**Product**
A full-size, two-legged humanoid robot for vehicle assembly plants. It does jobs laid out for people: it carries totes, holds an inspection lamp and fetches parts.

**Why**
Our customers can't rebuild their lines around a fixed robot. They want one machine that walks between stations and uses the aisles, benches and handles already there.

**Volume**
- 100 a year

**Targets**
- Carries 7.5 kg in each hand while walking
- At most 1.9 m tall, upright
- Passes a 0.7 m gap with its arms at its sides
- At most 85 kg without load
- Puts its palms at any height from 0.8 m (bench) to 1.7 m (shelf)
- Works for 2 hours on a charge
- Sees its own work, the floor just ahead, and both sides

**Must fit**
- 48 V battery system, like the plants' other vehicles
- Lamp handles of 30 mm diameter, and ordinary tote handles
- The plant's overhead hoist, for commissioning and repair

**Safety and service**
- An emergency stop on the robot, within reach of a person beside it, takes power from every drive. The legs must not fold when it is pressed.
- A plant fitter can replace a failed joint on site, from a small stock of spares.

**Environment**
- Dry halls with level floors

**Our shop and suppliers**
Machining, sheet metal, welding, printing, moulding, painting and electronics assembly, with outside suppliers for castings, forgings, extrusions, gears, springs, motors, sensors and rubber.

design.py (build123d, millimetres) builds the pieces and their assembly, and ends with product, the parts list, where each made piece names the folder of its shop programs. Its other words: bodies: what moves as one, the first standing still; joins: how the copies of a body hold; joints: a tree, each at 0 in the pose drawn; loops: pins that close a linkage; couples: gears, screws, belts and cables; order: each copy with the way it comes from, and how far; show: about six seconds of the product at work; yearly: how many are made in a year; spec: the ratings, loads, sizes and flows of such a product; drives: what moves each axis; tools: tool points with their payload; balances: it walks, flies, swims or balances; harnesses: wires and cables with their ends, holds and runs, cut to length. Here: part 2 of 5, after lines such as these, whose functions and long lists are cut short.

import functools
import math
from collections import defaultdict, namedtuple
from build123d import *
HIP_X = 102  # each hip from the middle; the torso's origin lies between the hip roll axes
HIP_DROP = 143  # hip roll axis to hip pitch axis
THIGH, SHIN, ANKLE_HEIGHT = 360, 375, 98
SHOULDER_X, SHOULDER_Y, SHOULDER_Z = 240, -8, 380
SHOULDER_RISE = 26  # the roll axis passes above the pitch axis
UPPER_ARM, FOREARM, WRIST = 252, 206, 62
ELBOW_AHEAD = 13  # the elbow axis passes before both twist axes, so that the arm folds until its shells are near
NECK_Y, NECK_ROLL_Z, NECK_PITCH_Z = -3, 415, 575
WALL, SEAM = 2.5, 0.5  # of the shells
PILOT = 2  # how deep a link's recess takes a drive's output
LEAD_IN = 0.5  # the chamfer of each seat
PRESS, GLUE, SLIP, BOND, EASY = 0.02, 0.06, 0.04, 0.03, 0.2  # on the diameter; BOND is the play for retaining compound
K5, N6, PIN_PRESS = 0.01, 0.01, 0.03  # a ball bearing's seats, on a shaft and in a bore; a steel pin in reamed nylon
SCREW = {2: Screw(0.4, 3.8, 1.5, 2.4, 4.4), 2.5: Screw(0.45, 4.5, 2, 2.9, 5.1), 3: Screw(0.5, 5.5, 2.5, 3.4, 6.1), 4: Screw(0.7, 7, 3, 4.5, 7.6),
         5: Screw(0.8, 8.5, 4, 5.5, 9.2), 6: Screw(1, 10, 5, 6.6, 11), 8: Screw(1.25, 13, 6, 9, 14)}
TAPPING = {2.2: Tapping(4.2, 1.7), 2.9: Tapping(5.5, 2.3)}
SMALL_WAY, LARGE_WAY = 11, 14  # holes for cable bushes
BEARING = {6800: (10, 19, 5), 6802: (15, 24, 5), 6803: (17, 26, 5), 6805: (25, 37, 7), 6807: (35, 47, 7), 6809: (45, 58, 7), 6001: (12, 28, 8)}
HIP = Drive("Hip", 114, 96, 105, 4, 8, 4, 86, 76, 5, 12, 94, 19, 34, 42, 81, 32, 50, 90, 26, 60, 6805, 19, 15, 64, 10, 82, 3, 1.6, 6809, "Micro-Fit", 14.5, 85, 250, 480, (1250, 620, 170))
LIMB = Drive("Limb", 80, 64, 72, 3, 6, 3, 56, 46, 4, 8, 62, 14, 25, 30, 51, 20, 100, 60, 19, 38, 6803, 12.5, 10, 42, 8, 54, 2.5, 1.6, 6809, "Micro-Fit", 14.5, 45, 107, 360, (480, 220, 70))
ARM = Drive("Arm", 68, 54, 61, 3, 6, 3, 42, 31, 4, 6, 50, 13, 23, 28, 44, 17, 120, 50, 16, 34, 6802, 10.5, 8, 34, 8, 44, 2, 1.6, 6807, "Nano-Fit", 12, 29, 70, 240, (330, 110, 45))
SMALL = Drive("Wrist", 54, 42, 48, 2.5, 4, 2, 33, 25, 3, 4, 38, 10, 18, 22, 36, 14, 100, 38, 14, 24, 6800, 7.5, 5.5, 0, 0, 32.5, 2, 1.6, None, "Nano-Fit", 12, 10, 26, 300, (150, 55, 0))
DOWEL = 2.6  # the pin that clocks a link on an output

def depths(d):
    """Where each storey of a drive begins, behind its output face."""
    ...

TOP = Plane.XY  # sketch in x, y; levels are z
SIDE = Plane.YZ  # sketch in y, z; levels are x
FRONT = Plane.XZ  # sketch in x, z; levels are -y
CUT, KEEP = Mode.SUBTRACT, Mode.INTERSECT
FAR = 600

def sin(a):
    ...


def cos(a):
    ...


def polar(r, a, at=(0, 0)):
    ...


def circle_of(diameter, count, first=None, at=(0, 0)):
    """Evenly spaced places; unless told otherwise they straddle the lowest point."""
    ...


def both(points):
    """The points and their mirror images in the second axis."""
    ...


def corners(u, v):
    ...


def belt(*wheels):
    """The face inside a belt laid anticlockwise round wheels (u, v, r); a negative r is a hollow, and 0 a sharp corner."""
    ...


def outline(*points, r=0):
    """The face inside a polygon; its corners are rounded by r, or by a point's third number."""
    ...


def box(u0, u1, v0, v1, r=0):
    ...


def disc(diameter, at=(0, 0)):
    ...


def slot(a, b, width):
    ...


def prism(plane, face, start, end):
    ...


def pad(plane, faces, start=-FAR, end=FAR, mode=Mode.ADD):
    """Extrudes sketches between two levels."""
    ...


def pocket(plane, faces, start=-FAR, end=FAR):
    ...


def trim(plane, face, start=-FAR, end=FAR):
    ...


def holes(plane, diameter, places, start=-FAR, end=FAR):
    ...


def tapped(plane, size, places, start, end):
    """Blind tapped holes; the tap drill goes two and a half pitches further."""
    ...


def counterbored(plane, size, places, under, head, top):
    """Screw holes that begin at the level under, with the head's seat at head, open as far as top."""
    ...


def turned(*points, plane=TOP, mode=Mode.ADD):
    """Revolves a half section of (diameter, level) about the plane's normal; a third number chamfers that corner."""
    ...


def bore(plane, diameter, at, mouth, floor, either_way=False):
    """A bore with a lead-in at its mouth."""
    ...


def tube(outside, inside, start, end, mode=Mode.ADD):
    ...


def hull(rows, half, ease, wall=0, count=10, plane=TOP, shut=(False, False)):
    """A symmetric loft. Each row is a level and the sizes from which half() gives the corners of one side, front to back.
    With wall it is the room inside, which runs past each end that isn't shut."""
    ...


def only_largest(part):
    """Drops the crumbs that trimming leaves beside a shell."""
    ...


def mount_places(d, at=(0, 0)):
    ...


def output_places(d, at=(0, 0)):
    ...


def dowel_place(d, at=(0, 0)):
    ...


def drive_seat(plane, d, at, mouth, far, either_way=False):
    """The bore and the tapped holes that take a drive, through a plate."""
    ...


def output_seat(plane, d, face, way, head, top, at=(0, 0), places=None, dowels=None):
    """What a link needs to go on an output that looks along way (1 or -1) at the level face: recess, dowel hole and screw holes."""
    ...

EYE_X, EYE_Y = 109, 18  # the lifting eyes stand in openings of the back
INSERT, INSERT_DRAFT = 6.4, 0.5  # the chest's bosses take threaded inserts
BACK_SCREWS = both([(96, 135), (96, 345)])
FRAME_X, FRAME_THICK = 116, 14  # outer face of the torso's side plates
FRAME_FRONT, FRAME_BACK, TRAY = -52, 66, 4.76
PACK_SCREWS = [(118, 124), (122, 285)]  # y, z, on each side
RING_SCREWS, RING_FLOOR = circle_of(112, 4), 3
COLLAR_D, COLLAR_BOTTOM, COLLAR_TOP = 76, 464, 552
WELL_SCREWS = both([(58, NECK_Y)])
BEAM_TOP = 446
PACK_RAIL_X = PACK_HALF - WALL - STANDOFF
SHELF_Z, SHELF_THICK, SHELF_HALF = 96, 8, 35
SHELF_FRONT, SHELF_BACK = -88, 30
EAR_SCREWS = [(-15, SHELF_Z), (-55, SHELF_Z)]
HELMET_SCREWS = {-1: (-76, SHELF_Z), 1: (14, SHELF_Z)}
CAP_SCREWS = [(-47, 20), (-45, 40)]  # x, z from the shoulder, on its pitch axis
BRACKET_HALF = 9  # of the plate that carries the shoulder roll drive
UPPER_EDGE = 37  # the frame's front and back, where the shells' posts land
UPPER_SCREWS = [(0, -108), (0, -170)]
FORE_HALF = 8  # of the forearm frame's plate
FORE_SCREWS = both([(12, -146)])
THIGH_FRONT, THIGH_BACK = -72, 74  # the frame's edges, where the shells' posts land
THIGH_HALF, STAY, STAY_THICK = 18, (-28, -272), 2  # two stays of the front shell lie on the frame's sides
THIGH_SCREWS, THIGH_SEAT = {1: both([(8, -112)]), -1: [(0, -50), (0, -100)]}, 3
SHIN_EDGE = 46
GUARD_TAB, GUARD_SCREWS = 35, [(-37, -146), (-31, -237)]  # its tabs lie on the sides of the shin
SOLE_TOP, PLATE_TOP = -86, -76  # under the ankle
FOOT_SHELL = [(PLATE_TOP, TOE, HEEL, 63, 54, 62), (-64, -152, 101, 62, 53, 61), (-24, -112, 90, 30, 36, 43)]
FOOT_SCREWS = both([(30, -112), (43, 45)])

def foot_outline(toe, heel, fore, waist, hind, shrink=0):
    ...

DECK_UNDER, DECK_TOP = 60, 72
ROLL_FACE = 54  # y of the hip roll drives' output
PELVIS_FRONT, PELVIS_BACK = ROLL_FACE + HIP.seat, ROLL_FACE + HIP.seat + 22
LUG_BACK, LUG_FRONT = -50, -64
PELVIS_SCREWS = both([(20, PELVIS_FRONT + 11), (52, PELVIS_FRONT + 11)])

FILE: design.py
LUG_SCREWS = both([(16, (LUG_BACK + LUG_FRONT) / 2)])
SIDE_SCREWS = [(FRAME_X - FRAME_THICK / 2, y) for y in (-38, 6, 50)]
BATTERY_SCREWS = corners(45, 30)
BATTERY_Y, BATTERY_SIZE = 10, (190, 100, 215)
IMU_SCREWS = both([(17, -54)])
LEG_WAYS = both([(52, -55)])  # where the legs' cables go down through the deck
SHOULDER_FACE = FRAME_X + LIMB.seat
BEAM_FRONT, BEAM_BACK = NECK_Y - 6, NECK_Y + 6
BEAM_SCREWS = [(NECK_Y, 425), (NECK_Y, 438)]
FRAME_TOP = 448
TRAY_SCREWS = both([(FRAME_X - FRAME_THICK / 2, z) for z in (150, 280)])
PLATE_SCREWS = both([(FRAME_X - FRAME_THICK / 2, z) for z in (105, 240, 375)])


def make_pelvis():
    """Holds the two hip roll drives."""
    with BuildPart() as p:
        pad(FRONT, belt((HIP_X, 0, 57), (HIP_X + 18, DECK_UNDER, 0), (-HIP_X - 18, DECK_UNDER, 0), (-HIP_X, 0, 57), (-30, -62, -30), (30, -62, -30)), -PELVIS_FRONT, -PELVIS_BACK)
        for x in (HIP_X, -HIP_X):
            drive_seat(FRONT, HIP, (x, 0), -PELVIS_FRONT, -PELVIS_BACK)
        pocket(FRONT, box(-30, 30, -12, 34, 10))
        tapped(TOP, 6, PELVIS_SCREWS, DECK_UNDER, DECK_UNDER - 12)
    return p.part


def make_deck():
    with BuildPart() as p:
        pad(TOP, outline(*both([(130, LUG_FRONT - 2, 10), (136, 70, 30), (120, PELVIS_BACK, 12)])), DECK_UNDER, DECK_TOP)
        pocket(TOP, [box(-32, 32, -25, 80, 10), *[box(s * 60, s * 92, -30, 80, 10) for s in (1, -1)]])
        counterbored(TOP, 6, PELVIS_SCREWS + [(s * HIP_X + x, y) for s in (1, -1) for x, y in LUG_SCREWS], DECK_UNDER, DECK_TOP - 6.5, DECK_TOP)
        counterbored(TOP, 6, both(SIDE_SCREWS), DECK_TOP, DECK_UNDER + 6.5, DECK_UNDER)
        holes(TOP, SCREW[6].clear, [(x, y + BATTERY_Y) for x, y in BATTERY_SCREWS])
        holes(TOP, 3, IMU_SCREWS)
        holes(TOP, LARGE_WAY, LEG_WAYS)
    return p.part


def make_hip_lug():
    """Carries the bearing that faces the roll drive."""
    _, seat, width = BEARING[6807]
    with BuildPart() as p:
        pad(FRONT, belt((0, 0, 38), (26, DECK_UNDER, 0), (-26, DECK_UNDER, 0)), -LUG_BACK, -LUG_FRONT)
        bore(FRONT, seat - N6, (0, 0), -LUG_BACK, width - LUG_BACK)
        holes(FRONT, seat - 3, [(0, 0)])
        holes(FRONT, 60, [(0, 0)], -LUG_FRONT - 4, -LUG_FRONT)
        tapped(TOP, 6, LUG_SCREWS, DECK_UNDER, DECK_UNDER - 12)
    return p.part


def make_side_plate():
    """Left and right are alike; x is across its thickness."""
    half, shoulder = FRAME_THICK / 2, (SHOULDER_Y, SHOULDER_Z)
    with BuildPart() as p:
        pad(SIDE, outline((FRAME_FRONT, DECK_TOP), (FRAME_BACK, DECK_TOP), (FRAME_BACK, 405, 20), (42, FRAME_TOP, 12), (-42, FRAME_TOP, 16), (-72, 415, 20), (-72, 335, 20), (FRAME_FRONT, 305, 20)), -half, half)
        drive_seat(SIDE, LIMB, shoulder, half, -half, True)
        pocket(SIDE, [outline((-34, 96), (48, 96), (48, 185), r=10), outline((-34, 118), (48, 207), (-34, 296), r=10), outline((48, 229), (48, 318), (-34, 318), r=10)])
        holes(SIDE, 3, [(SHOULDER_Y + y, SHOULDER_Z + z) for y, z in RING_SCREWS])
        holes(SIDE, SCREW[4].clear, BEAM_SCREWS)
        for s in (1, -1):
            holes(SIDE, SCREW[4].sink, BEAM_SCREWS, s * (half - 5), s * half)
        tapped(TOP, 6, [(0, y) for _, y in SIDE_SCREWS], DECK_TOP, DECK_TOP + 13)
        tapped(TOP, 8, [(0, EYE_Y)], FRAME_TOP, FRAME_TOP - 15)
        tapped(FRONT, 4, [(0, z) for x, z in TRAY_SCREWS if x > 0], -FRAME_FRONT, -FRAME_FRONT - 9)
        tapped(FRONT, 4, [(0, z) for x, z in PLATE_SCREWS if x > 0], -FRAME_BACK, 9 - FRAME_BACK)
    return p.part


def make_neck_beam():
    """Joins the side plates over the shoulder drives, and holds the neck roll drive."""
    end = FRAME_X - FRAME_THICK
    with BuildPart() as p:
        pad(FRONT, outline(*both([(22, NECK_ROLL_Z - 31, 16), (46, 417, 10), (end, 417), (end, BEAM_TOP)])), -BEAM_FRONT, -BEAM_BACK)
        drive_seat(FRONT, SMALL, (0, NECK_ROLL_Z), -BEAM_FRONT, -BEAM_BACK)
        tapped(TOP, 3, WELL_SCREWS, BEAM_TOP, BEAM_TOP - 7)
        for s in (1, -1):
            tapped(SIDE, 4, BEAM_SCREWS, s * end, s * (end - 10))
    return p.part


POWER_SIZE, POWER_Z, POWER_GAP = (150, 110), 215, 8
POWER_SCREWS = [*corners(69, 49), (0, 49), (0, -49)]
BRANCHES = {"left leg": ("J3", 50, -36), "right leg": ("J4", -50, -36), "left arm": ("J5", 55, 36), "right arm": ("J6", -55, 36), "neck": ("J7", -30, 36)}  # sockets of the power board
POWER_SOCKETS = {"J1": (0, 32), "J2": (0, -32), "J8": (28, 36), "J9": (-66, 10), "J10": (-66, -8), "J11": (22, -42), "J12": (-22, -42)}
CONTACTOR_SCREWS = both([(26, 112)])
COMPUTERS = {"Motion computer": (175, (140, 46, 110)), "Vision computer": (305, (110, 66, 110))}  # height, size
COMPUTER_SCREWS = [(x, z + at) for at, _ in COMPUTERS.values() for x, z in corners(37.5, 37.5)]  # VESA 75
CRADLE, CRADLE_BEND, CRADLE_TAB = 3.04, 4, 8  # its sheet, inner radius, and half a tab's width
CRADLE_PLATE = (50, 108, 356, 6)  # half width, bottom, top, corner


def make_board_tray():
    """Braces the front of the frame, and carries power board and contactor."""
    with BuildPart() as p:
        pad(TOP, outline(*both([(40, 95, 8), (FRAME_X, 138, 8), (FRAME_X, 292, 8)])), 0, TRAY)
        holes(TOP, SCREW[4].clear, TRAY_SCREWS)
        holes(TOP, 3, [(x, z + POWER_Z) for x, z in POWER_SCREWS])
        holes(TOP, 4, CONTACTOR_SCREWS)
        pocket(TOP, [box(s * 8, s * 58, 180, 250, 8) for s in (1, -1)])
    return p.part


def make_back_plate():
    with BuildPart() as p:
        pad(TOP, box(-FRAME_X, FRAME_X, 95, 385, 8), 0, TRAY)
        holes(TOP, SCREW[4].clear, PLATE_SCREWS + COMPUTER_SCREWS)
        holes(TOP, 3, BACK_SCREWS)
        pocket(TOP, [box(-26, 26, z - 45, z + 45, 8) for z, _ in COMPUTERS.values()] + [box(s * 58, s * 88, *span, 8) for s in (1, -1) for span in ((296, 370), (228, 272))])
    return p.part


def cradle_tabs():
    """Where each pair of tabs stands, and how high its screws lie."""
    return [(z, y - FRAME_BACK - TRAY) for y, z in PACK_SCREWS]


def make_cradle():
    """Lies under the computers; its four bent tabs take the backpack's screws. z runs backward from the back plate."""
    half, bottom, top, corner = CRADLE_PLATE
    with BuildPart() as p:
        pad(TOP, box(-half, half, bottom, top, corner), 0, CRADLE)
        for z, high in cradle_tabs():
            side = [(PACK_RAIL_X, 0, CRADLE_BEND + CRADLE), (PACK_RAIL_X, high + CRADLE_TAB), (PACK_RAIL_X - CRADLE, high + CRADLE_TAB), (PACK_RAIL_X - CRADLE, CRADLE, CRADLE_BEND)]
            pad(FRONT, outline(*both(side)), -z - CRADLE_TAB, CRADLE_TAB - z)
        holes(TOP, SCREW[4].clear, COMPUTER_SCREWS)
        holes(SIDE, 3, cradle_tabs())
    return p.part


# ---------------------------------------------------------------- forks: a cheek on one output, a base on another
# face: x of the output under the cheek; drop, aside: how far under and beside the cheek's axis the base's output lies
Fork = namedtuple("Fork", "drive face thick radius base drop base_thick half aside", defaults=[0])
WRIST_SENSOR = SMALL._replace(boss=40, out_circle=31.5, out_bolt=5, way=9)  # ISO 9409-1-31.5-4-M5
YAW_FACE = -52
GROOVE = 7
HIP_FORK = Fork(HIP, 56, 12, 47, LIMB, HIP_DROP + YAW_FACE, 12, 34)
SHOULDER_FORK = Fork(LIMB, BRACKET_HALF + LIMB.seat, 9, 31, ARM, 62, 9, 25)
ELBOW_FORKS = {s: Fork(ARM, 8 + ARM.seat, 9, 24, SMALL, 53, 8, 24, s * ELBOW_AHEAD) for s in (1, -1)}
HAND_FORK = Fork(SMALL, 6 + SMALL.seat, 7, 19.5, WRIST_SENSOR, 44, 7, 23)
NECK_FORK = Fork(SMALL, 6 + SMALL.seat, 7, 19.5, SMALL, 44, 7, 19.5)


def fork_levels(f):
    """Inner and outer face of the cheek, top and underside of the base, and the base's far end."""
    under = -f.drop - PILOT
    return f.face - PILOT, f.face - PILOT + f.thick, under + f.base_thick, under, f.face - depths(f.drive).rear - 1 if f.drive.idler else -f.half


def cheek_outline(radius, half, under, aside=0):
    if radius <= half + 4:
        return belt((0, 0, radius), (aside - half, under, 0), (aside + half, under, 0))
    waist = -math.sqrt((radius + 12.5) ** 2 - (half + 12) ** 2)
    return belt((0, 0, radius), (-half - 12, waist, -12), (-half, under, 0), (half, under, 0), (half + 12, waist, -12))


def idler_screws(f):
    _, _, top, under, _ = fork_levels(f)
    return [(f.aside + y, (top + under + PILOT) / 2) for y in (-f.half + 6, f.half - 6)], 4 if f.drive is HIP else 3


def head_seat(f):
    """Where the heads of the cheek's screws bear: sunk as far as the cheek allows."""
    return max(f.face + 3.5, fork_levels(f)[1] - f.drive.out_bolt - 0.3)


def cable_eye(f):
    """Where the cable passes from the groove in the cheek to the base."""
    return fork_levels(f)[2] + 5.5 + GROOVE / 2


def fork_way(f):
    return SMALL_WAY if f.base is SMALL else LARGE_WAY


def make_fork(f):
    inner, outer, top, under, end = fork_levels(f)
    wide = f.radius + 1 + abs(f.aside)
    with BuildPart() as p:
        pad(FRONT, outline((end, under), (outer, under, 7), (outer, f.radius + 1), (inner, f.radius + 1), (inner, top, 5), (end, top)), -wide, wide)
        trim(SIDE, cheek_outline(f.radius, f.half, under, f.aside))
        if not f.drive.idler:
            trim(TOP, belt((0, 0, f.half), (outer + 1, -f.half, 0), (outer + 1, f.half, 0)))
        output_seat(SIDE, f.drive, f.face, 1, head_seat(f), outer)
        output_seat(TOP, f.base, -f.drop, 1, top, top, (0, f.aside))
        holes(TOP, fork_way(f), [(0, f.aside)], under, top)
        if f not in ELBOW_FORKS.values():  # the elbow's cable goes round the other side
            holes(SIDE, f.drive.way + 5, [(0, 0)], inner, outer)
            pocket(SIDE, slot((0, 0), (0, cable_eye(f)), GROOVE), f.face + 1.5, outer)
            pocket(SIDE, slot((0, cable_eye(f) + 6), (0, cable_eye(f)), GROOVE), inner, outer)
        if f.drive is HIP:
            pocket(SIDE, [slot((y, -48), (y, under - 5), 10) for y in (-19, 19)], outer - 5, outer)
        if f.drive.idler:
            places, size = idler_screws(f)
            tapped(SIDE, size, places, end, end + 2.5 * size + 1)
    return p.part


def make_idler_cheek(f):
    """Closes a fork, and carries the bearing on the back of the drive."""
    _, _, _, under, end = fork_levels(f)
    _, seat, width = BEARING[f.drive.idler]
    places, size = idler_screws(f)
    outer = end - width - 2
    with BuildPart() as p:
        pad(SIDE, belt((0, 0, seat / 2 + 3), (f.aside - f.half, under, 0), (f.aside + f.half, under, 0)), end, outer)
        bore(SIDE, seat - N6, (0, 0), end, end - width)
        holes(SIDE, seat - 3, [(0, 0)])
        holes(SIDE, SCREW[size].clear, places)
        pocket(SIDE, box(f.aside + 14 - f.half, f.aside + f.half - 14, under + 10, -seat / 2 - 8, 4))
    return p.part


# ---------------------------------------------------------------- stems: a ring for a twist drive on top, a ring for a hinge drive below
Stem = namedtuple("Stem", "twist face hinge length half edge ring shoulder waist ahead", defaults=[0])
UPPER_STEM = Stem(ARM, SHOULDER_FORK.drop, ARM, UPPER_ARM, ELBOW_FORKS[1].face - ARM.seat, UPPER_EDGE, 10, -175, (41, 48, 22), ELBOW_AHEAD)
FORE_STEM = Stem(SMALL, ELBOW_FORKS[1].drop, SMALL, FOREARM, FORE_HALF, 29, 8, -142, (28, 33, 14))
NECK_STEM = Stem(SMALL, NECK_FORK.drop, SMALL, NECK_PITCH_Z - NECK_ROLL_Z, 6, 29, 8, None, None)
COLLAR_SCREW_Z = 500


def make_stem(s):
    seat, hinge = -s.face - s.twist.seat, (-s.ahead, -s.length)
    window_end, radius = -s.face - depths(s.twist).stub - 21, s.hinge.flange / 2
    side = [(s.edge, seat, 0), (-s.edge, seat, 0)]
    if s.waist:
        y, z, r = s.waist
        wheels = [(8 - s.edge, s.shoulder, 8), (-y - s.ahead, z - s.length, -r), (*hinge, radius), (y, z - s.length, -r), (s.edge - 8, s.shoulder, 8)]
    else:
        wheels = [(*hinge, s.edge)]
    with BuildPart() as p:
        pad(SIDE, belt(*side, *wheels), -s.half, s.half)
        pad(TOP, belt((s.half, -s.edge, 0), (0, 0, s.edge), (s.half, s.edge, 0), (-s.half, s.edge, 0), (0, 0, s.edge), (-s.half, -s.edge, 0)), seat, seat - s.ring)
        pocket(SIDE, outline(*both([(s.twist.body / 2 + 1, window_end, 7), (s.twist.body / 2 + 1, seat - s.ring, 5)])))
        drive_seat(TOP, s.twist, (0, 0), seat, seat - s.ring - 5)
        drive_seat(SIDE, s.hinge, hinge, s.half, -s.half, True)
        if s is UPPER_STEM:
            pocket(SIDE, box(-12, 12, 48 - s.length, window_end - 10, 7))
        if s is FORE_STEM:
            holes(SIDE, SCREW[3].clear, FORE_SCREWS)
        for way in (1, -1):
            if s is UPPER_STEM:
                holes(FRONT, 3, UPPER_SCREWS[:1], way * s.edge, way * s.twist.body / 2)
                tapped(FRONT, 3, UPPER_SCREWS[1:], way * s.edge, way * (s.edge - 7))
            if s is NECK_STEM:
                holes(FRONT, 3, [(0, NECK_ROLL_Z - COLLAR_SCREW_Z)], way * s.edge, way * s.twist.body / 2)
    return p.part


def make_collar():
    """About the neck's yaw axis, from its roll axis."""
    bottom, top, screw = COLLAR_BOTTOM - NECK_ROLL_Z, COLLAR_TOP - NECK_ROLL_Z, [(0, COLLAR_SCREW_Z - NECK_ROLL_Z)]
    with BuildPart() as p:
        turned((COLLAR_D - 2 * WALL, bottom), (COLLAR_D, bottom), (COLLAR_D, bottom + 18), (COLLAR_D - 3, top, 0.8), (COLLAR_D - 3 - 2 * WALL, top), (COLLAR_D - 2 * WALL, bottom + 18))
        pocket(SIDE, outline((-40, top - 16), (30, top), (30, top + 5), (-40, top + 5)))
        for way in (1, -1):
            pad(FRONT, disc(10, screw[0]), way * NECK_STEM.edge, way * (COLLAR_D / 2 - 1.5))
            counterbored(FRONT, 3, screw, way * NECK_STEM.edge, way * (NECK_STEM.edge + 4), way * FAR)
    return p.part


HEAD_FACE = NECK_STEM.half + SMALL.seat
CHEEK_SCREWS = [(-35, SHELF_Z), (-2, SHELF_Z)]


def make_head_cheek():
    """In the head's own upright."""
    inner, outer, under = HEAD_FACE - PILOT, SHELF_HALF, SHELF_Z - SHELF_THICK / 2
    with BuildPart() as p:
        pad(SIDE, belt((0, 0, 19.5), (12, under, 0), (-46, under, 0)), inner, outer)
        output_seat(SIDE, SMALL, HEAD_FACE, 1, outer - 3.3, outer)
        holes(SIDE, SMALL.way + 5, [(0, 0)])
        pocket(SIDE, outline((-6, 34), (6, 34), (2, 72), (-26, 72), r=5))
        tapped(TOP, 3, [((inner + outer) / 2, y) for y, _ in CHEEK_SCREWS], under, under - 8)
    return p.part


def make_head_shelf():
    under, top = SHELF_Z - SHELF_THICK / 2, SHELF_Z + SHELF_THICK / 2
    with BuildPart() as p:
        pad(TOP, box(-SHELF_HALF, SHELF_HALF, SHELF_FRONT, SHELF_BACK, 5), under, top)
        pocket(TOP, box(-20, 20, -62, 14, 8))
        holes(TOP, 3, HUB_SCREWS)
        holes(TOP, SCREW[3].clear, [((HEAD_FACE - PILOT + SHELF_HALF) / 2, y) for y, _ in CHEEK_SCREWS])
        for s in (1, -1):
            tapped(SIDE, 3, EAR_SCREWS + list(HELMET_SCREWS.values()), s * SHELF_HALF, s * (SHELF_HALF - 7))
    return p.part


# ---------------------------------------------------------------- shoulder and wrist
BRACKET_FACE = SHOULDER_FACE - SHOULDER_X  # x of the pitch drive's output, from the roll axis


def bracket_screws():
    return [at for at in output_places(LIMB) if abs(at[0]) > BRACKET_HALF + 4]


def make_shoulder_bracket():
    """A disc on the pitch drive, and a plate with the ring for the roll drive."""
    inner, outer = BRACKET_FACE - PILOT, BRACKET_FACE + 8
    with BuildPart() as p:
        pad(SIDE, disc(66), inner, outer)
        pad(FRONT, belt((0, SHOULDER_RISE, LIMB.flange / 2), (outer, 33, 0), (outer, -33, 0)), -BRACKET_HALF, BRACKET_HALF)
        bore(SIDE, LIMB.boss, (0, 0), inner, BRACKET_FACE)
        holes(SIDE, SCREW[4].clear, bracket_screws(), inner, outer)
        holes(SIDE, DOWEL, both([polar(LIMB.out_circle / 2, 0)]), inner, outer)
        holes(SIDE, 17, [(0, 0)], inner, outer + 3)
        pocket(FRONT, outline((outer, -10, 5), (outer + 20, -10, 7), (outer + 20, 10, 7), (outer, 10, 5)))
        drive_seat(FRONT, LIMB, (0, SHOULDER_RISE), BRACKET_HALF, -BRACKET_HALF, True)
        holes(FRONT, 3, CAP_SCREWS)
    return p.part


WRIST_FACE = FORE_HALF + SMALL.seat  # of the wrist pitch drive, toward the front
WRIST_CHEEK = WRIST_FACE - PILOT + 7
WRIST_HALF, WRIST_COVER_SCREWS = 17, [(PILOT - WRIST_FACE - 3.5, z) for z in (-33, -43)]


def make_wrist_link():
    half, radius, back = HAND_FORK.face - SMALL.seat, SMALL.flange / 2, PILOT - WRIST_FACE
    with BuildPart() as p:
        pad(FRONT, belt((0, 0, 19.5), (-WRIST_HALF, -26, 0), (-WRIST_HALF, -48, 0), (0, -WRIST - 6, 11), (WRIST_HALF, -48, 0), (WRIST_HALF, -26, 0)), WRIST_FACE - PILOT, WRIST_CHEEK)
        pad(SIDE, belt((0, -WRIST, radius), (back + 5, 22.6 - WRIST, -5), (back, 24 - WRIST, 0), (back - 1, 24 - WRIST, 0), (back - 1, -14 - WRIST, 0), (back, -14 - WRIST, 0), (back, -16.95 - WRIST, 0)), -half, half)
        output_seat(FRONT, SMALL, WRIST_FACE, 1, WRIST_CHEEK - 2, WRIST_CHEEK)
        holes(FRONT, SMALL.way + 5, [(0, 0)], WRIST_FACE, WRIST_CHEEK)
        pocket(FRONT, slot((0, 0), (0, -26), 7), WRIST_FACE + 1.5, WRIST_CHEEK)
        for s in (1, -1):
            tapped(SIDE, 3, WRIST_COVER_SCREWS, s * WRIST_HALF, s * (WRIST_HALF - 6))
        drive_seat(SIDE, SMALL, (0, -WRIST), half, -half, True)
    return p.part


def make_wrist_cover():
    """A band across the front, with a plate on each side of the pitch drive."""
    half, front = 37, -46
    with BuildPart() as p:
        pad(TOP, outline((-half, 28), (-half, front, 16), (half, front, 16), (half, 28), (half - WALL, 28), (half - WALL, front + WALL, 13.5), (WALL - half, front + WALL, 13.5), (WALL - half, 28)), -54, 2)
        trim(SIDE, outline((-50, -27), (-27, -27, 3), (-26, 1, 9), (27, 1, 9), (27, -40, 4), (-22, -40, 4), (-28, -53, 3), (-50, -53)))
        for s in (1, -1):
            pad(SIDE, slot(*WRIST_COVER_SCREWS, 9), s * WRIST_HALF, s * (half - 1))
            counterbored(SIDE, 3, WRIST_COVER_SCREWS, s * WRIST_HALF, s * (WRIST_HALF + 11), s * FAR)
    return p.part


# ---------------------------------------------------------------- leg
SLEEVE_HALF = -YAW_FACE - LIMB.seat
SLEEVE_FLANGE = ROLL_FACE - 8


def outer_eight(turn=0):
    """The eight screws of a hip drive's twelve that lie furthest from the first axis."""
    return [at for at in output_places(HIP) if abs(at[1 - turn]) > 20]


def make_hip_sleeve():
    """Turns on the roll drive, and holds the yaw drive."""
    r, journal = LIMB.flange / 2, BEARING[6807][0]
    root = math.sqrt((r + 5.2) ** 2 - (SLEEVE_FLANGE - 5) ** 2)
    flange = both([(root + 1, SLEEVE_FLANGE, 0), (root + 1, SLEEVE_FLANGE + 1, 0)])
    with BuildPart() as p:
        pad(TOP, belt(*both([(20, LUG_BACK + 2, 0)])[::-1], (0, 0, r), (root, SLEEVE_FLANGE - 5, -5), *flange, (-root, SLEEVE_FLANGE - 5, -5), (0, 0, r)), -SLEEVE_HALF, SLEEVE_HALF)
        pad(FRONT, disc(HIP.boss + 6), -SLEEVE_FLANGE, -ROLL_FACE - PILOT)
        turned((0, -LUG_BACK - 2), (journal + 3, -LUG_BACK - 2), (journal + 3, -LUG_BACK), (journal + K5, -LUG_BACK), (journal + K5, 7 - LUG_BACK, LEAD_IN), (0, 7 - LUG_BACK), plane=FRONT)
        holes(FRONT, 24, [(0, 0)], 0, FAR)
        output_seat(FRONT, HIP, -ROLL_FACE, 1, -SLEEVE_FLANGE, -SLEEVE_FLANGE, places=outer_eight())
        bore(TOP, LIMB.body, (0, 0), -SLEEVE_HALF, SLEEVE_HALF)
        tapped(TOP, LIMB.bolt, mount_places(LIMB), -SLEEVE_HALF, 8 - SLEEVE_HALF)
        holes(FRONT, 20, [(0, 0)], -ROLL_FACE, -35)
        pocket(TOP, box(-5.5, 5.5, 35, SLEEVE_FLANGE, 5), 0, SLEEVE_HALF)
        pocket(SIDE, [slot((y, -7), (y, 13), 5) for y in (-16, 0, 16)])
    return p.part


KNEE_DRIVE = (12, -140)  # y, z in the thigh
KNEE_FACE, KNEE_ARM, KNEE_MIDDLE = 52, 48, 62.5  # the rods are furthest apart at the middle of the knee's range
KNEE_RADIUS, KNEE_OUTSIDE = 36, 41
ROD_FACE, ROD_THICK, CRANK_WEB = 59.5, 6.35, 2.5
KNEE_SCREWS = circle_of(54, 10, 18)
ANKLE_DRIVES = (-100, -191)  # z in the shin; the upper one looks inward
ANKLE_FACE, ANKLE_ARM = 39, 78
CROSS_HALF, ANKLE_GAP, ANKLE_OUTSIDE = 23, 24, GUARD_TAB
CRANK_FACE, HEEL_HALF, BALL_WIDTH = 46, 30, 22
FOOT_SENSOR_TOP, BRACKET_TOP = -52, -43
SENSOR_SCREWS = corners(24, 11)
HEEL_SCREWS = both([(8, ANKLE_ARM)])
FOOT_WAY = 43  # the force sensor's cable comes up here


def make_thigh():
    y, z = KNEE_DRIVE
    _, seat, width = BEARING[6805]
    with BuildPart() as p:
        pad(SIDE, belt((0, 0, 62), (THIGH_FRONT + 10, -84, 10), (THIGH_FRONT + 30, -205, 30), (-76, -310, -42), (0, -THIGH, KNEE_RADIUS), (48, -300, -30), (60, -262, -42), (y, z, THIGH_BACK - y),
                       (THIGH_BACK - 10, -40, 10)), -THIGH_HALF, THIGH_HALF)
        for at, face in (((0, 0), HIP_FORK.face), (KNEE_DRIVE, KNEE_FACE)):
            drive_seat(SIDE, HIP, at, face - HIP.seat, HIP.seat - face, True)
            for s in (1, -1):
                holes(SIDE, HIP.flange + 1, [at], s * (face - HIP.seat), s * THIGH_HALF)
        pocket(SIDE, [outline((-58, -192), (-6, -214), (-44, -240), r=6), outline((6, -222), (4, -290), (-34, -254), r=6), outline((-60, -84), (-50, -52), (-20, -72), (-48, -104), r=5)])
        holes(SIDE, seat - 3, [(0, -THIGH)])
        for s in (1, -1):
            bore(SIDE, seat - N6, (0, -THIGH), s * THIGH_HALF, s * (THIGH_HALF - width))
        for s in (1, -1):
            tapped(SIDE, 3, [STAY], s * THIGH_HALF, s * (THIGH_HALF - 8))
        tapped(FRONT, 3, THIGH_SCREWS[1], -THIGH_FRONT, -THIGH_FRONT - 7)
        tapped(FRONT, 3, THIGH_SCREWS[-1], -THIGH_BACK, 7 - THIGH_BACK)
    return p.part


def eared(radius):
    """A disc with an ear for each knee rod."""
    gap = (radius + 10.2, 11 + 10.2)
    u = (gap[0] ** 2 - gap[1] ** 2 + KNEE_ARM ** 2) / (2 * KNEE_ARM)
    v = math.sqrt(gap[0] ** 2 - u ** 2)
    return belt((KNEE_ARM, 0, 11), (u, v, -10), (0, 0, radius), (-u, v, -10), (-KNEE_ARM, 0, 11), (-u, -v, -10), (0, 0, radius), (u, -v, -10))


def make_knee_crank():
    """z runs outward from the knee drive's output."""
    top = ROD_FACE - KNEE_FACE
    with BuildPart() as p:
        pad(TOP, eared(47), -PILOT, top)
        output_seat(TOP, HIP, 0, 1, CRANK_WEB, top, places=outer_eight())
        holes(TOP, 8, both([(KNEE_ARM, 0)]))
        holes(TOP, 50, [(0, 0)])
    return p.part


def hub_section(top):
    """A knee hub, with z outward from the shin's face: its journal slides into the bearing, and its shoulder bears on the inner ring."""
    journal, _, width = BEARING[6805]
    shoulder = THIGH_HALF - KNEE_OUTSIDE
    return [(18, top), (18, shoulder - width), (journal - BOND, shoulder - width, LEAD_IN), (journal - BOND, shoulder), (28.5 - SLIP, shoulder), (28.5 - SLIP, 0)]


def make_knee_flange():
    top = ROD_FACE - KNEE_OUTSIDE
    with BuildPart() as p:
        pad(TOP, eared(KNEE_RADIUS), 0, top)
        turned(*hub_section(top), (28.5 - SLIP, top))
        holes(TOP, 18, [(0, 0)])
        holes(TOP, 26, [(0, 0)], 8, top)
        counterbored(TOP, 5, KNEE_SCREWS, 0, top - 8, top)
        holes(TOP, 8, both([(KNEE_ARM, 0)]))
    return p.part


def knee_hub_section():
    return [*hub_section(8), (2 * KNEE_RADIUS - 2, 0, 0.4), (2 * KNEE_RADIUS - 2, 8, 1)]


def make_knee_hub():
    with BuildPart() as p:
        turned(*knee_hub_section())
        counterbored(TOP, 5, KNEE_SCREWS[::2], 0, 3, 8)
    return p.part


KNEE_ROD = math.hypot(KNEE_DRIVE[0], THIGH + KNEE_DRIVE[1])


def make_knee_rod():
    with BuildPart() as p:
        pad(TOP, belt((0, 0, 10), (17, -15.5, -10), (KNEE_ROD - 17, -15.5, -10), (KNEE_ROD, 0, 10), (KNEE_ROD - 17, 15.5, -10), (17, 15.5, -10)), 0, ROD_THICK)
        holes(TOP, 12, [(0, 0), (KNEE_ROD, 0)])
    return p.part


def make_bush():
    """ISO 3547 wrapped bush, 10 x 12 x 6."""
    with BuildPart() as p:
        tube(12 + PRESS, 10.05, 0, 6)
    return p.part


def make_shin():
    upper, lower = ANKLE_DRIVES
    _, seat, width = BEARING[6001]
    turn = Rot(0, 0, -KNEE_MIDDLE)
    with BuildPart() as p:
        pad(SIDE, belt((0, 0, KNEE_RADIUS), (0, upper, SHIN_EDGE), (0, lower, SHIN_EDGE), (0, -SHIN, 20), (0, lower, SHIN_EDGE), (0, upper, SHIN_EDGE), (56, -46, -26)), -KNEE_OUTSIDE, KNEE_OUTSIDE)
        pocket(FRONT, [outline((s * ANKLE_OUTSIDE, -FAR), (s * 60, -FAR), (s * 60, -42), (s * ANKLE_OUTSIDE, -42)) for s in (1, -1)])
        pocket(FRONT, [box(-THIGH_HALF - 2, THIGH_HALF + 2, -52, 60, 10), box(-ANKLE_GAP, ANKLE_GAP, -FAR, -244, 10)])
        for z in ANKLE_DRIVES:
            drive_seat(SIDE, LIMB, (0, z), ANKLE_FACE - LIMB.seat, LIMB.seat - ANKLE_FACE, True)
            for s in (1, -1):
                holes(SIDE, LIMB.flange + 1, [(0, z)], s * (ANKLE_FACE - LIMB.seat), s * ANKLE_OUTSIDE)
        pocket(SIDE, [outline((-29, -250), (24, -250), (-22, -286), r=5), outline((27, -262), (12, -348), (-12, -348), (-18, -298), r=6)])
        bore(SIDE, 28.5, (0, 0), KNEE_OUTSIDE, -KNEE_OUTSIDE, True)
        pocket(SIDE, [turn * disc(5, at) for at in KNEE_SCREWS])
        holes(SIDE, seat - 4, [(0, -SHIN)])
        for s in (1, -1):
            bore(SIDE, seat - N6, (0, -SHIN), s * ANKLE_OUTSIDE, s * (ANKLE_OUTSIDE - width))
        for s in (1, -1):
            tapped(SIDE, 3, GUARD_SCREWS, s * ANKLE_OUTSIDE, s * (ANKLE_OUTSIDE - 8))
    return p.part


def make_ankle_crank():
    """z runs outward from the drive's output, the arm along y."""
    top = CRANK_FACE - ANKLE_FACE
    with BuildPart() as p:
        pad(TOP, belt((0, 0, 38), (31, 45, -14), (0, ANKLE_ARM, 10), (-31, 45, -14)), -PILOT, top)
        output_seat(TOP, LIMB, 0, 1, top - 3.5, top)
        holes(TOP, 12, [(0, 0)])
        holes(TOP, 8, [(0, ANKLE_ARM)])
    return p.part


ANKLE_ROD, ANKLE_ROD_THREAD = 14.3, 18  # bright bar, 9/16 inch
ROD_END_REACH, ROD_END_THREAD, NUT = 30, 14, 4  # ball centre to the rod's end; how far it is screwed in; ISO 4035 M8


def ankle_rod_length(z):
    return math.hypot(SHIN + z, CRANK_FACE - HEEL_HALF) - 2 * ROD_END_REACH


def make_ankle_rod(z):
    end = ankle_rod_length(z)
    with BuildPart() as p:
        turned((0, 0), (ANKLE_ROD, 0, 1), (ANKLE_ROD, end, 1), (0, end))
        tapped(TOP, 8, [(0, 0)], 0, ANKLE_ROD_THREAD)
        tapped(TOP, 8, [(0, 0)], end, end - ANKLE_ROD_THREAD)
    return p.part


def make_rod_end():
    """ISO 12240-4, male M8: the shank along z, the eye across x."""
    race = disc(19.1) & box(-20, 20, 0, 20)
    with BuildPart() as p:
        pad(SIDE, disc(26), -3.5, 3.5)
        turned((0, 11), (6.6, 11), (6.6, 15), (8, 16), (8, ROD_END_REACH + ROD_END_THREAD, 0.8), (0, ROD_END_REACH + ROD_END_THREAD))
        revolve(race.faces()[0], Axis.X, mode=CUT)
    return p.part


def make_rod_end_ball():
    """With the long necks of a wide-angle rod end; its bore is z."""
    with BuildPart() as p:
        Sphere(9.5)
        pad(TOP, disc(11), -BALL_WIDTH / 2, BALL_WIDTH / 2)
        holes(TOP, 8.1, [(0, 0)])
    return p.part


def make_lock_nut():
    with BuildPart() as p:
        pad(TOP, outline(*circle_of(13 / cos(30), 6)), 0, NUT)
        holes(TOP, 8, [(0, 0)])
    return p.part


def make_ankle_cross():
    arm = 9
    quarter = [(CROSS_HALF, -arm), (CROSS_HALF, arm), (arm, arm, 5)]
    with BuildPart() as p:
        pad(TOP, outline(*[(u * cos(a) - v * sin(a), u * sin(a) + v * cos(a), *r) for a in (0, 90, 180, 270) for u, v, *r in quarter]), -arm, arm)
        for s in (1, -1):
            tapped(SIDE, 8, [(0, 0)], s * CROSS_HALF, s * (CROSS_HALF - 13))
            tapped(FRONT, 8, [(0, 0)], s * CROSS_HALF, s * (CROSS_HALF - 13))
    return p.part


def make_ankle_bracket():
    """Stands on the foot's force sensor, with the two roll bearings."""
    (_, seat, width), ear = BEARING[6001], 19
    with BuildPart() as p:
        pad(TOP, belt((ear, -ANKLE_OUTSIDE, 0), (0, 0, 38), (20, ANKLE_ARM + 2, 8), (-20, ANKLE_ARM + 2, 8), (0, 0, 38), (-ear, -ANKLE_OUTSIDE, 0)), FOOT_SENSOR_TOP, BRACKET_TOP)
        for s in (1, -1):
            pad(FRONT, belt((0, 0, ear), (-ear, BRACKET_TOP, 0), (ear, BRACKET_TOP, 0)), s * ANKLE_GAP, s * ANKLE_OUTSIDE)
            bore(FRONT, seat - N6, (0, 0), s * ANKLE_OUTSIDE, s * (ANKLE_OUTSIDE - width))
        holes(FRONT, seat - 4, [(0, 0)])
        holes(TOP, SCREW[5].clear, SENSOR_SCREWS)
        holes(TOP, 6, HEEL_SCREWS)
        holes(TOP, SMALL_WAY, [(0, FOOT_WAY)])
    return p.part


def make_heel_post():
    with BuildPart() as p:
        pad(SIDE, belt((ANKLE_ARM, 0, 9), (ANKLE_ARM - 18, BRACKET_TOP, 0), (ANKLE_ARM + 9, BRACKET_TOP, 0)), -HEEL_HALF, HEEL_HALF)
        trim(FRONT, outline(*both([(20, BRACKET_TOP), (20, -22, 10), (HEEL_HALF, -10), (HEEL_HALF, 12)])))
        for s in (1, -1):
            tapped(SIDE, 8, [(ANKLE_ARM, 0)], s * HEEL_HALF, s * (HEEL_HALF - 10))
        counterbored(TOP, 6, HEEL_SCREWS, BRACKET_TOP, BRACKET_TOP + 21, 12)
    return p.part


FOOT_SCREW_CIRCLE = circle_of(54, 4)


def make_foot_plate():
    with BuildPart() as p:
        pad(TOP, foot_outline(*FOOT_SHELL[0][1:], 0.5), SOLE_TOP, PLATE_TOP)
        pocket(TOP, [box(s * 5, s * 48, -98, -48, 10) for s in (1, -1)] + [box(-30, 30, 48, 84, 10)], SOLE_TOP + 3, PLATE_TOP)
        counterbored(TOP, 5, FOOT_SCREW_CIRCLE, PLATE_TOP, SOLE_TOP + 5.5, SOLE_TOP)
        counterbored(TOP, 3, FOOT_SCREWS, PLATE_TOP, SOLE_TOP + 4, SOLE_TOP)
    return p.part

def make_sole():
    with BuildPart() as p:
        pad(TOP, foot_outline(*FOOT_SHELL[0][1:]), 0, ANKLE_HEIGHT + SOLE_TOP)
        holes(TOP, 12, FOOT_SCREW_CIRCLE + FOOT_SCREWS)  # the screws of sensor and cover are reached through it
    return p.part


# ---------------------------------------------------------------- the left hand, from the wrist roll axis: its back looks along x, its thumb to -y
SENSOR_UNDER, FLANGE_UNDER, FLANGE_FLAT = -60, -68, -19
KNUCKLE_Z, FINGER_Y = -165, (-33, -11, 11, 33)
PHALANX, FINGER_HALF, FINGER_GAP = 45, 9.5, 6
THUMB_HALF, THUMB_GAP = 12, 9.3
FINGER_RANGE, LEVER = 85, 7  # the levers stand evenly about the middle of the range
LEVER_AT = polar(LEVER, FINGER_RANGE / 2)
LINK_ROOT = (-LEVER_AT[0], LEVER_AT[1])
LINK_LENGTH, LINK_THICK = math.hypot(2 * LEVER_AT[0], PHALANX), 1.52
ACTUATOR_X, ACTUATOR_NOSE, ACTUATOR_LENGTH = 6, 17, 40  # from the knuckle
ACTUATOR_TAIL = ACTUATOR_NOSE + ACTUATOR_LENGTH + 4.5  # its screw
THUMB_AXIS, THUMB_Z = (-16, -27), -116
SWING_MOTOR_Z = -76
SQUARE, THUMB_HUB = 4, 7.5
HORN_SEAT, HORN_THICK, HORN_SCREWS = SWING_MOTOR_Z - 10 - THUMB_Z, 1.5, circle_of(17, 4, 0)  # from the thumb's knuckle
HAND_BOARD_Z, HAND_BOARD_SIZE = -85, (64, 28)
HAND_BOARD_SCREWS = both([(22, -11)])
HAND_SOCKETS = {"J1": (-12.5, 9), "J2": (12.5, 9), "J3": (-27, -1), "J4": (-11, -10), "J5": (11, -10), "J6": (27, -1), "J7": (-24, 9.5), "J8": (24, 9.5)}
CUFF_Z = (SENSOR_UNDER + FLANGE_UNDER) / 2
CUFF_SCREWS, EDGE_SCREWS = both([(4.5, CUFF_Z)]), [(-5.5, CUFF_Z)]  # through the palm's face, and through each of its edges
TIP_PAD, TIP_PAD_FLOOR = {False: -30, True: -23}, -7.5  # of a finger and of the thumb
PAD_WIRE = -1.2  # y of the wires from a fingertip
PALM_PAD = (-17, 8, -124)  # floor of the palm's tactile pad
HAND_LIGHT = [(24, -88), (27, -128), (10, -134)]
HAND_SEAM = -1
HAND_SCREWS = both([(22, -146)])
KNUCKLE_PIN = 85
PALM_SCREWS = circle_of(32, 4)
ACROSS = Plane((0, 0, 0), x_dir=(0, 1, 0), z_dir=(0, 0, 1))
# height, back, palm, half width
HAND_SHELL = [(-160, 14, 11, 46), (-148, 20, 16, 48), (-115, 27, 23, 49), (-80, 29, 26, 43), (-62, 29, 27, 34), (-47, 28, 27, 29)]


@functools.cache
def hand_hull(wall=0):
    return hull(HAND_SHELL, lambda back, palm, half: [(0, -back - 1.5), (half - 3, 4 - back), (half + 1, 0), (half - 2, palm - 1), (0, palm + 0.5)], (0.5, 0.45, 0.5, 0.45, 0.5), wall, 10, ACROSS)


def flange_outline(grow=0):
    return (disc(44 + 2 * grow) & box(FLANGE_FLAT, -FLANGE_FLAT, FLANGE_FLAT - grow / 3, grow / 3 - FLANGE_FLAT)).faces()[0]


def make_hand_flange():
    with BuildPart() as p:
        pad(TOP, flange_outline(), FLANGE_UNDER, SENSOR_UNDER)
        counterbored(TOP, 3, PALM_SCREWS, SENSOR_UNDER, FLANGE_UNDER + 3.5, FLANGE_UNDER)
        holes(TOP, 12, [(0, 0)])
        tapped(SIDE, 3, CUFF_SCREWS, FLANGE_FLAT, FLANGE_FLAT + 7)
        for s in (1, -1):
            tapped(FRONT, 3, EDGE_SCREWS, s * FLANGE_FLAT, s * (FLANGE_FLAT + 7))
    return p.part


def make_palm():
    (x, y), (pad_x, pad_y, pad_z) = THUMB_AXIS, PALM_PAD
    bar, block = (HAND_BOARD_Z - 22, HAND_BOARD_Z - 8), (KNUCKLE_Z + 11, KNUCKLE_Z + 26)
    lug = belt((0, KNUCKLE_Z, 4), (1, KNUCKLE_Z + 13, 0), (-9, KNUCKLE_Z + 13, 0), (LINK_ROOT[0], KNUCKLE_Z + LINK_ROOT[1], 3))
    ribs = [prism(TOP, box(-40, 0, -60, 60), *span) for span in (block, bar, (SWING_MOTOR_Z - 5, SENSOR_UNDER - 0.3))]
    with BuildPart() as p:
        add(hand_hull())
        add(hand_hull(2).cut(*ribs, prism(SIDE, box(pad_y - 7, pad_y + 7, pad_z - 10, pad_z + 10), -40, pad_x + 2)), mode=CUT)
        trim(FRONT, box(-40, HAND_SEAM, block[0], -47.5))
        pad(SIDE, box(-43, 43, *block), HAND_SEAM, 0)
        pad(SIDE, box(-41, 41, *bar), HAND_SEAM, ACTUATOR_X)
        for at in FINGER_Y:
            for s in (1, -1):
                pad(FRONT, lug, -at - s * 2.5, -at - s * (FINGER_GAP - 0.3))
        holes(SIDE, TAPPING[2.2].pilot, HAND_SCREWS, -8, 0)
        holes(SIDE, TAPPING[2.2].pilot, [(at, KNUCKLE_Z + ACTUATOR_TAIL) for at in FINGER_Y] + [(u, v + HAND_BOARD_Z) for u, v in HAND_BOARD_SCREWS], -0.5, ACTUATOR_X)
        holes(FRONT, 3 + BOND, [(0, KNUCKLE_Z)])
        holes(FRONT, 3 + EASY, [(0, KNUCKLE_Z)], -22, 22)
        holes(FRONT, 2 + EASY, [(LINK_ROOT[0], KNUCKLE_Z + LINK_ROOT[1])])
        pocket(TOP, outline((-40, -60), (-0.5, -60), (-0.5, y + 15.5, 12), (-40, y + 15.5)), SWING_MOTOR_Z - 5.05, block[1])
        pocket(TOP, outline((x - 5.05, y - 5.05, 5), (0, y - 5.05), (0, y + 28.5), (x - 5.05, y + 28.5)), SWING_MOTOR_Z - 5.05, SWING_MOTOR_Z + 5.05)
        pocket(TOP, flange_outline(0.15), FLANGE_UNDER, SENSOR_UNDER)
        counterbored(SIDE, 3, CUFF_SCREWS, FLANGE_FLAT, FLANGE_FLAT - 4, -FAR)
        for s in (1, -1):
            counterbored(FRONT, 3, EDGE_SCREWS, s * FLANGE_FLAT, s * (FLANGE_FLAT - 4), -s * FAR)
        holes(TOP, 14, [(0, 0)], SWING_MOTOR_Z - 6, FLANGE_UNDER)
        pocket(SIDE, tactile_outline(pad_y, pad_z, 0.1), pad_x, -FAR)
        pocket(SIDE, slot((pad_y, pad_z + 8), (pad_y, pad_z + 13), 3), -FAR, 0)
        holes(TOP, 3, [(-6.5, at) for at in FINGER_Y], *block)
    return only_largest(p.part)


def hand_light(grow=0):
    """The status light on the back of the hand."""
    a, b, c = HAND_LIGHT
    return prism(SIDE, (slot(a, b, 3 + grow) + slot(b, c, 3 + grow)).faces()[0], 0, FAR)


def make_hand_back():
    with BuildPart() as p:
        add(hand_hull())
        add(hand_hull(2).cut(*[prism(SIDE, disc(7.4, at), -40, 40) for at in HAND_SCREWS]), mode=CUT)
        holes(SIDE, 7.6, HAND_SCREWS, -40, 0)
        counterbored(SIDE, 2, HAND_SCREWS, 0, 3, FAR)
        trim(FRONT, outline((HAND_SEAM + SEAM, -47.5), (HAND_SEAM + SEAM, KNUCKLE_Z + 11), (11, KNUCKLE_Z + 11), (11, KNUCKLE_Z + 5.5), (40, KNUCKLE_Z + 5.5), (40, -47.5)))
        add(hand_light(), mode=CUT)
    return p.part


def make_hand_light():
    with BuildPart() as p:
        add(hand_light(-0.2))
        add(hand_hull(), mode=KEEP)
        add(hand_hull(2), mode=CUT)
    return p.part


def make_phalanx(half, gap):
    """The first segment of a digit: a channel from the knuckle along -z, open toward the palm."""
    thumb = half == THUMB_HALF
    with BuildPart() as p:
        pad(FRONT, belt((0, 0, 5.2), (-3.4, -19, 6), (0, -PHALANX, 8.8), (3.4, -12, 6)) if thumb else belt((0, 0, 9.5), (0, -PHALANX, 8.8)), -half, half)
        trim(TOP, box(-9.6, 9.6, -half, half, 4))
        pocket(FRONT, outline((-12, 12), (12, 12), (12, -11), (7, -11), (7, 10 - PHALANX), (12, 10 - PHALANX), (12, -PHALANX - 12), (-12, -PHALANX - 12)), -gap, gap)
        holes(FRONT, 2 - PIN_PRESS, [(0, -PHALANX)])
        if thumb:
            pocket(FRONT, square(EASY))
        else:
            holes(FRONT, 3.2, [(0, 0)])
            holes(FRONT, 2 - PIN_PRESS, [LEVER_AT])
    return p.part


def link_plane(thumb):
    """y of the link's near face."""
    return THUMB_GAP - 0.3 - LINK_THICK if thumb else 0.4


def make_fingertip(thumb):
    long, half, tongue = (38, THUMB_HALF - 1, link_plane(True) - 0.3) if thumb else (46, FINGER_HALF, FINGER_GAP - 0.3)
    rows = [(-long, -9, -4, 0.35 * half), (2 - long, -10.3, -1, 0.6 * half), (8 - long, -10.3, 3, 0.85 * half), (20 - long, -9.6, 7, 0.97 * half), (-9.6, -8.4, 8.4, half)]
    with BuildPart() as p:
        add(hull(rows, lambda pad_side, nail, wide: [(wide, -nail), (wide, -pad_side)], (0.45, 0.3), 0, 12, ACROSS))
        pad(FRONT, belt((0, 0, 5), (-5, -11, 0), (6, -11, 0), (*LEVER_AT, 2.2)), -tongue, tongue)
        if not thumb:
            pocket(FRONT, outline((-10, -1), (-1, 2.2), (2.2, 2.2), (2.2, -8.5), (10, -8.5), (10, 10), (-10, 10)), -0.1, -0.7 - LINK_THICK)
        holes(FRONT, 2.2, [(0, 0)])
        holes(FRONT, 2 - PIN_PRESS, [LEVER_AT])
        pocket(SIDE, tactile_outline(0, TIP_PAD[thumb], 0.1), TIP_PAD_FLOOR, -FAR)
        pocket(SIDE, box(PAD_WIRE - 1.2, PAD_WIRE + 1.2, TIP_PAD[thumb], -9), TIP_PAD_FLOOR + 1.5, -FAR)
    return p.part


def tactile_outline(u=0, v=0, grow=0):
    return box(u - 5 - grow, u + 5 + grow, v - 8 - grow, v + 8 + grow, 3)


def make_tactile_pad():
    with BuildPart() as p:
        pad(TOP, tactile_outline(), 0, 3)
    return p.part


def make_finger_link():
    with BuildPart() as p:
        pad(TOP, belt((0, 0, 2.4), (6, -6.3, -5), (LINK_LENGTH - 6, -6.3, -5), (LINK_LENGTH, 0, 2.4), (LINK_LENGTH - 6, 6.3, -5), (6, 6.3, -5)), 0, LINK_THICK)
        holes(TOP, 2.2, [(0, 0), (LINK_LENGTH, 0)])
    return p.part


def make_pin(diameter, length):
    with BuildPart() as p:
        turned((0, 0), (diameter, 0, 0.2), (diameter, length, 0.2), (0, length))
    return p.part


def make_finger_actuator():
    """Coreless motor, planetary stage and lead screw; from the knuckle."""
    with BuildPart() as p:
        pad(TOP, box(0, 12, -6, 6, 2), ACTUATOR_NOSE, ACTUATOR_NOSE + ACTUATOR_LENGTH)
        pad(SIDE, box(-3, 3, ACTUATOR_NOSE + ACTUATOR_LENGTH - 1, ACTUATOR_TAIL + 3), ACTUATOR_X, ACTUATOR_X + 2)
        holes(SIDE, 2.4, [(0, ACTUATOR_TAIL)])
        holes(TOP, 4.1, [(ACTUATOR_X, 0)], ACTUATOR_NOSE, ACTUATOR_NOSE + 19)
    return p.part


def make_finger_rod():
    """The actuator's nut tube, with a slotted eye; z = 0 at the slot."""
    with BuildPart() as p:
        pad(TOP, disc(4, (ACTUATOR_X, 0)), 6, 29)
        pad(FRONT, outline((3, -2.4), (9.3, -2.4), (9.3, 2.4), (7.5, 7), (4.5, 7), (3, 2.4)), 0, 1.8)
        pocket(FRONT, slot((LEVER_AT[0] - 0.1, 0), (LEVER + 0.1, 0), 2.1))
    return p.part


def square(play=0):
    """The thumb's drive square."""
    return outline(*corners((SQUARE + play) / 2, (SQUARE + play) / 2))


def make_thumb_motor():
    """A worm gearmotor with a hollow output about z; its body runs along y."""
    with BuildPart() as p:
        pad(TOP, belt((0, 0, 5), (5, 28, 0), (-5, 28, 0)), -5, 5)
        holes(TOP, THUMB_HUB + 0.1, [(0, 0)])
    return p.part


def make_thumb_motor_hub():
    with BuildPart() as p:
        pad(TOP, disc(THUMB_HUB), -5, 5)
        pocket(TOP, square(BOND))
    return p.part


def make_thumb_shaft():
    with BuildPart() as p:
        pad(TOP, square(), -THUMB_HALF, THUMB_HALF)
    return p.part


def make_thumb_horn():
    """Carries the thumb on the swing motor's hub."""
    with BuildPart() as p:
        turned((0, 0), (22, 0), (22, HORN_THICK), (THUMB_HUB, HORN_THICK), (THUMB_HUB, 5), (0, 5))
        pad(TOP, square(), 5, 14)
        holes(TOP, 2.4, HORN_SCREWS)
    return p.part


def make_thumb_base():
    """Swings on the palm's motor and holds the thumb's own. From the thumb's knuckle: the thumb points along -z, and x runs to the wrist."""
    cheek = link_plane(True) - 0.3
    with BuildPart() as p:
        turned((0, 11), (25, 11, 3), (25, HORN_SEAT, 1), (0, HORN_SEAT), plane=SIDE)
        pad(FRONT, belt((12, 8, 0), (*LINK_ROOT, 3), (0, 0, 7), (12, -7, 0)), -cheek, cheek)
        pocket(FRONT, box(-12, 28.05, -5.15, 5.15), -5.15, 5.15)  # room for the print's scatter
        pocket(FRONT, box(-12, 8, -12, 12), -5.15, 5.15)
        holes(FRONT, 6, [(0, 0)])
        holes(FRONT, 2 - PIN_PRESS, [LINK_ROOT])
        holes(SIDE, TAPPING[2.2].pilot, HORN_SCREWS, HORN_SEAT - 6.5, HORN_SEAT)
    return p.part


def make_hand_board():
    with BuildPart() as p:
        pad(TOP, box(-HAND_BOARD_SIZE[0] / 2, HAND_BOARD_SIZE[0] / 2, -HAND_BOARD_SIZE[1] / 2, HAND_BOARD_SIZE[1] / 2, 3), 0, 1)
        holes(TOP, 2.4, HAND_BOARD_SCREWS)
        pocket(TOP, box(-6, 6, 5, 20, 3))
    return p.part


def make_wrist_sensor():
    """Six axes, with a way for the cable; from the wrist roll axis."""
    face = -HAND_FORK.drop
    with BuildPart() as p:
        turned((10, face), (WRIST_SENSOR.boss - SLIP, face, 0.4), (WRIST_SENSOR.boss - SLIP, face - 3), (46, face - 3, 0.5), (46, SENSOR_UNDER, 0.5), (10, SENSOR_UNDER))
        holes(TOP, 5, output_places(WRIST_SENSOR), face, face - 7.5)
        pad(TOP, disc(DOWEL - 0.1, dowel_place(WRIST_SENSOR)), face, face + 2)
        holes(TOP, 3, PALM_SCREWS, SENSOR_UNDER, SENSOR_UNDER + 6.5)
    return p.part


def make_foot_sensor():
    with BuildPart() as p:
        turned((0, PLATE_TOP), (70, PLATE_TOP, 0.5), (70, FOOT_SENSOR_TOP - 2, 0.5), (64, FOOT_SENSOR_TOP - 2), (64, FOOT_SENSOR_TOP, 0.5), (0, FOOT_SENSOR_TOP))
        holes(TOP, 5, SENSOR_SCREWS, FOOT_SENSOR_TOP, FOOT_SENSOR_TOP - 10)
        holes(TOP, 5, FOOT_SCREW_CIRCLE, PLATE_TOP, PLATE_TOP + 10)
    return p.part


# ---------------------------------------------------------------- electrics of the torso and head
# along its row, across it, and how deep the plug goes in
PLUGS = {"Micro-Fit 2x6": (19.3, 7.3, 6), "Micro-Fit 2": (4.3, 7.3, 6), "JST GH 4": (6.6, 4.6, 3), "JST GH 8": (11.6, 4.6, 3), "JST SH 4": (5.4, 3.2, 2.5)}
# plug, the middle of its mouth on the torso, and the way out; each row runs along y
COMPUTER_SOCKETS = {
    "Motion computer": {"bus": ("Micro-Fit 2x6", (58, 87, 230), (0, 0, 1)), "link": ("JST GH 4", (61, 108, 230), (0, 0, 1))},
    "Vision computer": {"power": ("Micro-Fit 2", (-55, 96, 306), (-1, 0, 0)), "network": ("JST GH 8", (-55, 116, 345), (-1, 0, 0)), "USB": ("JST GH 4", (-55, 116, 322), (-1, 0, 0)),
                        "link": ("JST GH 4", (55, 108, 266), (1, 0, 0)), "chest": ("JST GH 4", (55, 96, 330), (1, 0, 0)), "head": ("JST GH 4", (20, 86, 360), (0, 0, 1))}}
HUB_SCREWS = [(0, -72), (0, 23)]
HUB_SOCKETS = {"trunk": (0, 5), "brow": (0, -54), (1, "pod"): (12, -42), (-1, "pod"): (-12, -42), (1, "side"): (12, -18), (-1, "side"): (-12, -18)}
CAMERA_DEPTH, DEPTH_CAMERA_DEPTH = 7, 16


def socket_pocket(plug, mouth):
    row, across, deep = PLUGS[plug]
    pocket(mouth, box(-row / 2, row / 2, -across / 2, across / 2), -deep, 0)


def make_camera_hub():
    """Lies on the head's shelf; its sockets look down through the window."""
    with BuildPart() as p:
        pad(TOP, slot(*HUB_SCREWS, 10), 0, 2)
        pad(TOP, box(-23, 23, -65, 16, 4), 0, 12)
        holes(TOP, SCREW[3].clear, HUB_SCREWS)
        for at in HUB_SOCKETS.values():
            socket_pocket("JST SH 4", Plane((*at, 0), x_dir=(0, 1, 0), z_dir=(0, 0, -1)))
    return p.part


def make_battery():
    width, depth, height = BATTERY_SIZE
    with BuildPart() as p:
        pad(TOP, box(-width / 2, width / 2, -depth / 2, depth / 2, 8), 0, height)
        holes(TOP, 6, BATTERY_SCREWS, 0, 12)
    return p.part


def make_computer(name):
    """z runs back from its mounting face; the fan lies in the finned lid."""
    level, (width, depth, height) = COMPUTERS[name]
    with BuildPart() as p:
        pad(TOP, box(-width / 2, width / 2, -height / 2, height / 2, 6), 0, depth)
        pocket(TOP, [box(x - 2, x + 2, -height / 2, height / 2) for x in range(-40, 41, 8)], depth - 8, depth)
        holes(TOP, 60, [(0, 0)], depth - 12, depth)
        pad(TOP, disc(24), depth - 12, depth - 2)
        holes(TOP, 4, corners(37.5, 37.5), 0, 9)
        for plug, (x, y, z), (u, _, v) in COMPUTER_SOCKETS[name].values():
            socket_pocket(plug, Plane((-x, z - level, y - FRAME_BACK - TRAY - CRADLE), x_dir=(0, 0, 1), z_dir=(-u, v, 0)))
    return p.part


def make_power_board():
    with BuildPart() as p:
        pad(TOP, box(-POWER_SIZE[0] / 2, POWER_SIZE[0] / 2, -POWER_SIZE[1] / 2, POWER_SIZE[1] / 2, 4), 0, 1.6)
        holes(TOP, 3.2, POWER_SCREWS)
    return p.part


def make_spacer():
    with BuildPart() as p:
        tube(6, 3.2, 0, POWER_GAP)
    return p.part


def make_insert():
    with BuildPart() as p:
        turned((3, 0), (INSERT, 0), (INSERT - 16 * math.tan(math.radians(INSERT_DRAFT)), -8), (3, -8))
    return p.part


def make_contactor():
    with BuildPart() as p:
        pad(TOP, slot((-26, 0), (26, 0), 14), 0, 3)
        pad(TOP, box(-19, 19, -15, 15, 5), 0, 30)
        holes(TOP, 4.5, both([(26, 0)]))
    return p.part


def make_inertial_unit():
    with BuildPart() as p:
        pad(TOP, slot((-17, 0), (17, 0), 9), 0, 2)
        pad(TOP, box(-12, 12, -10, 10, 2), 0, 12)
        holes(TOP, 3.4, both([(17, 0)]))
    return p.part


def make_tie_mount():
    """The cable lies along x."""
    with BuildPart() as p:
        pad(TOP, box(-5, 5, -5, 5, 1), 0, 1)
        pad(TOP, box(-3.5, 3.5, -2.5, 2.5), 1, 3.5)
        pocket(FRONT, box(-1.8, 1.8, 1, 2.4))
    return p.part


def make_stop_button():
    """The panel's face is z = 0."""
    with BuildPart() as p:
        turned((0, -34), (20, -34), (20, -12), (22, -12), (22, 0), (28, 0), (28, 3, 1), (14, 3), (14, 7), (30, 7, 1), (30, 13, 3), (0, 14))
    return p.part


def make_panel_nut(thread, across):
    with BuildPart() as p:
        pad(TOP, outline(*circle_of(across / cos(30), 6)), -4, 0)
        holes(TOP, thread, [(0, 0)])
    return p.part


def make_panel_part(name):
    """M16 x 1; the panel's face is z = 0."""
    with BuildPart() as p:
        turned((0, -20), (14, -20), (14, -10), (16, -10), (16, 0), (19, 0), (19, 1.5, 0.8), (0, 1.5))
        if name == "Power button":
            tube(12.6, 12, 0.5, 1.5, mode=CUT)
        else:
            holes(TOP, 12, [(0, 0)], -1, 1.5)
            holes(TOP, 2.5, both([(2.8, 0)]), -10, 0)
    return p.part
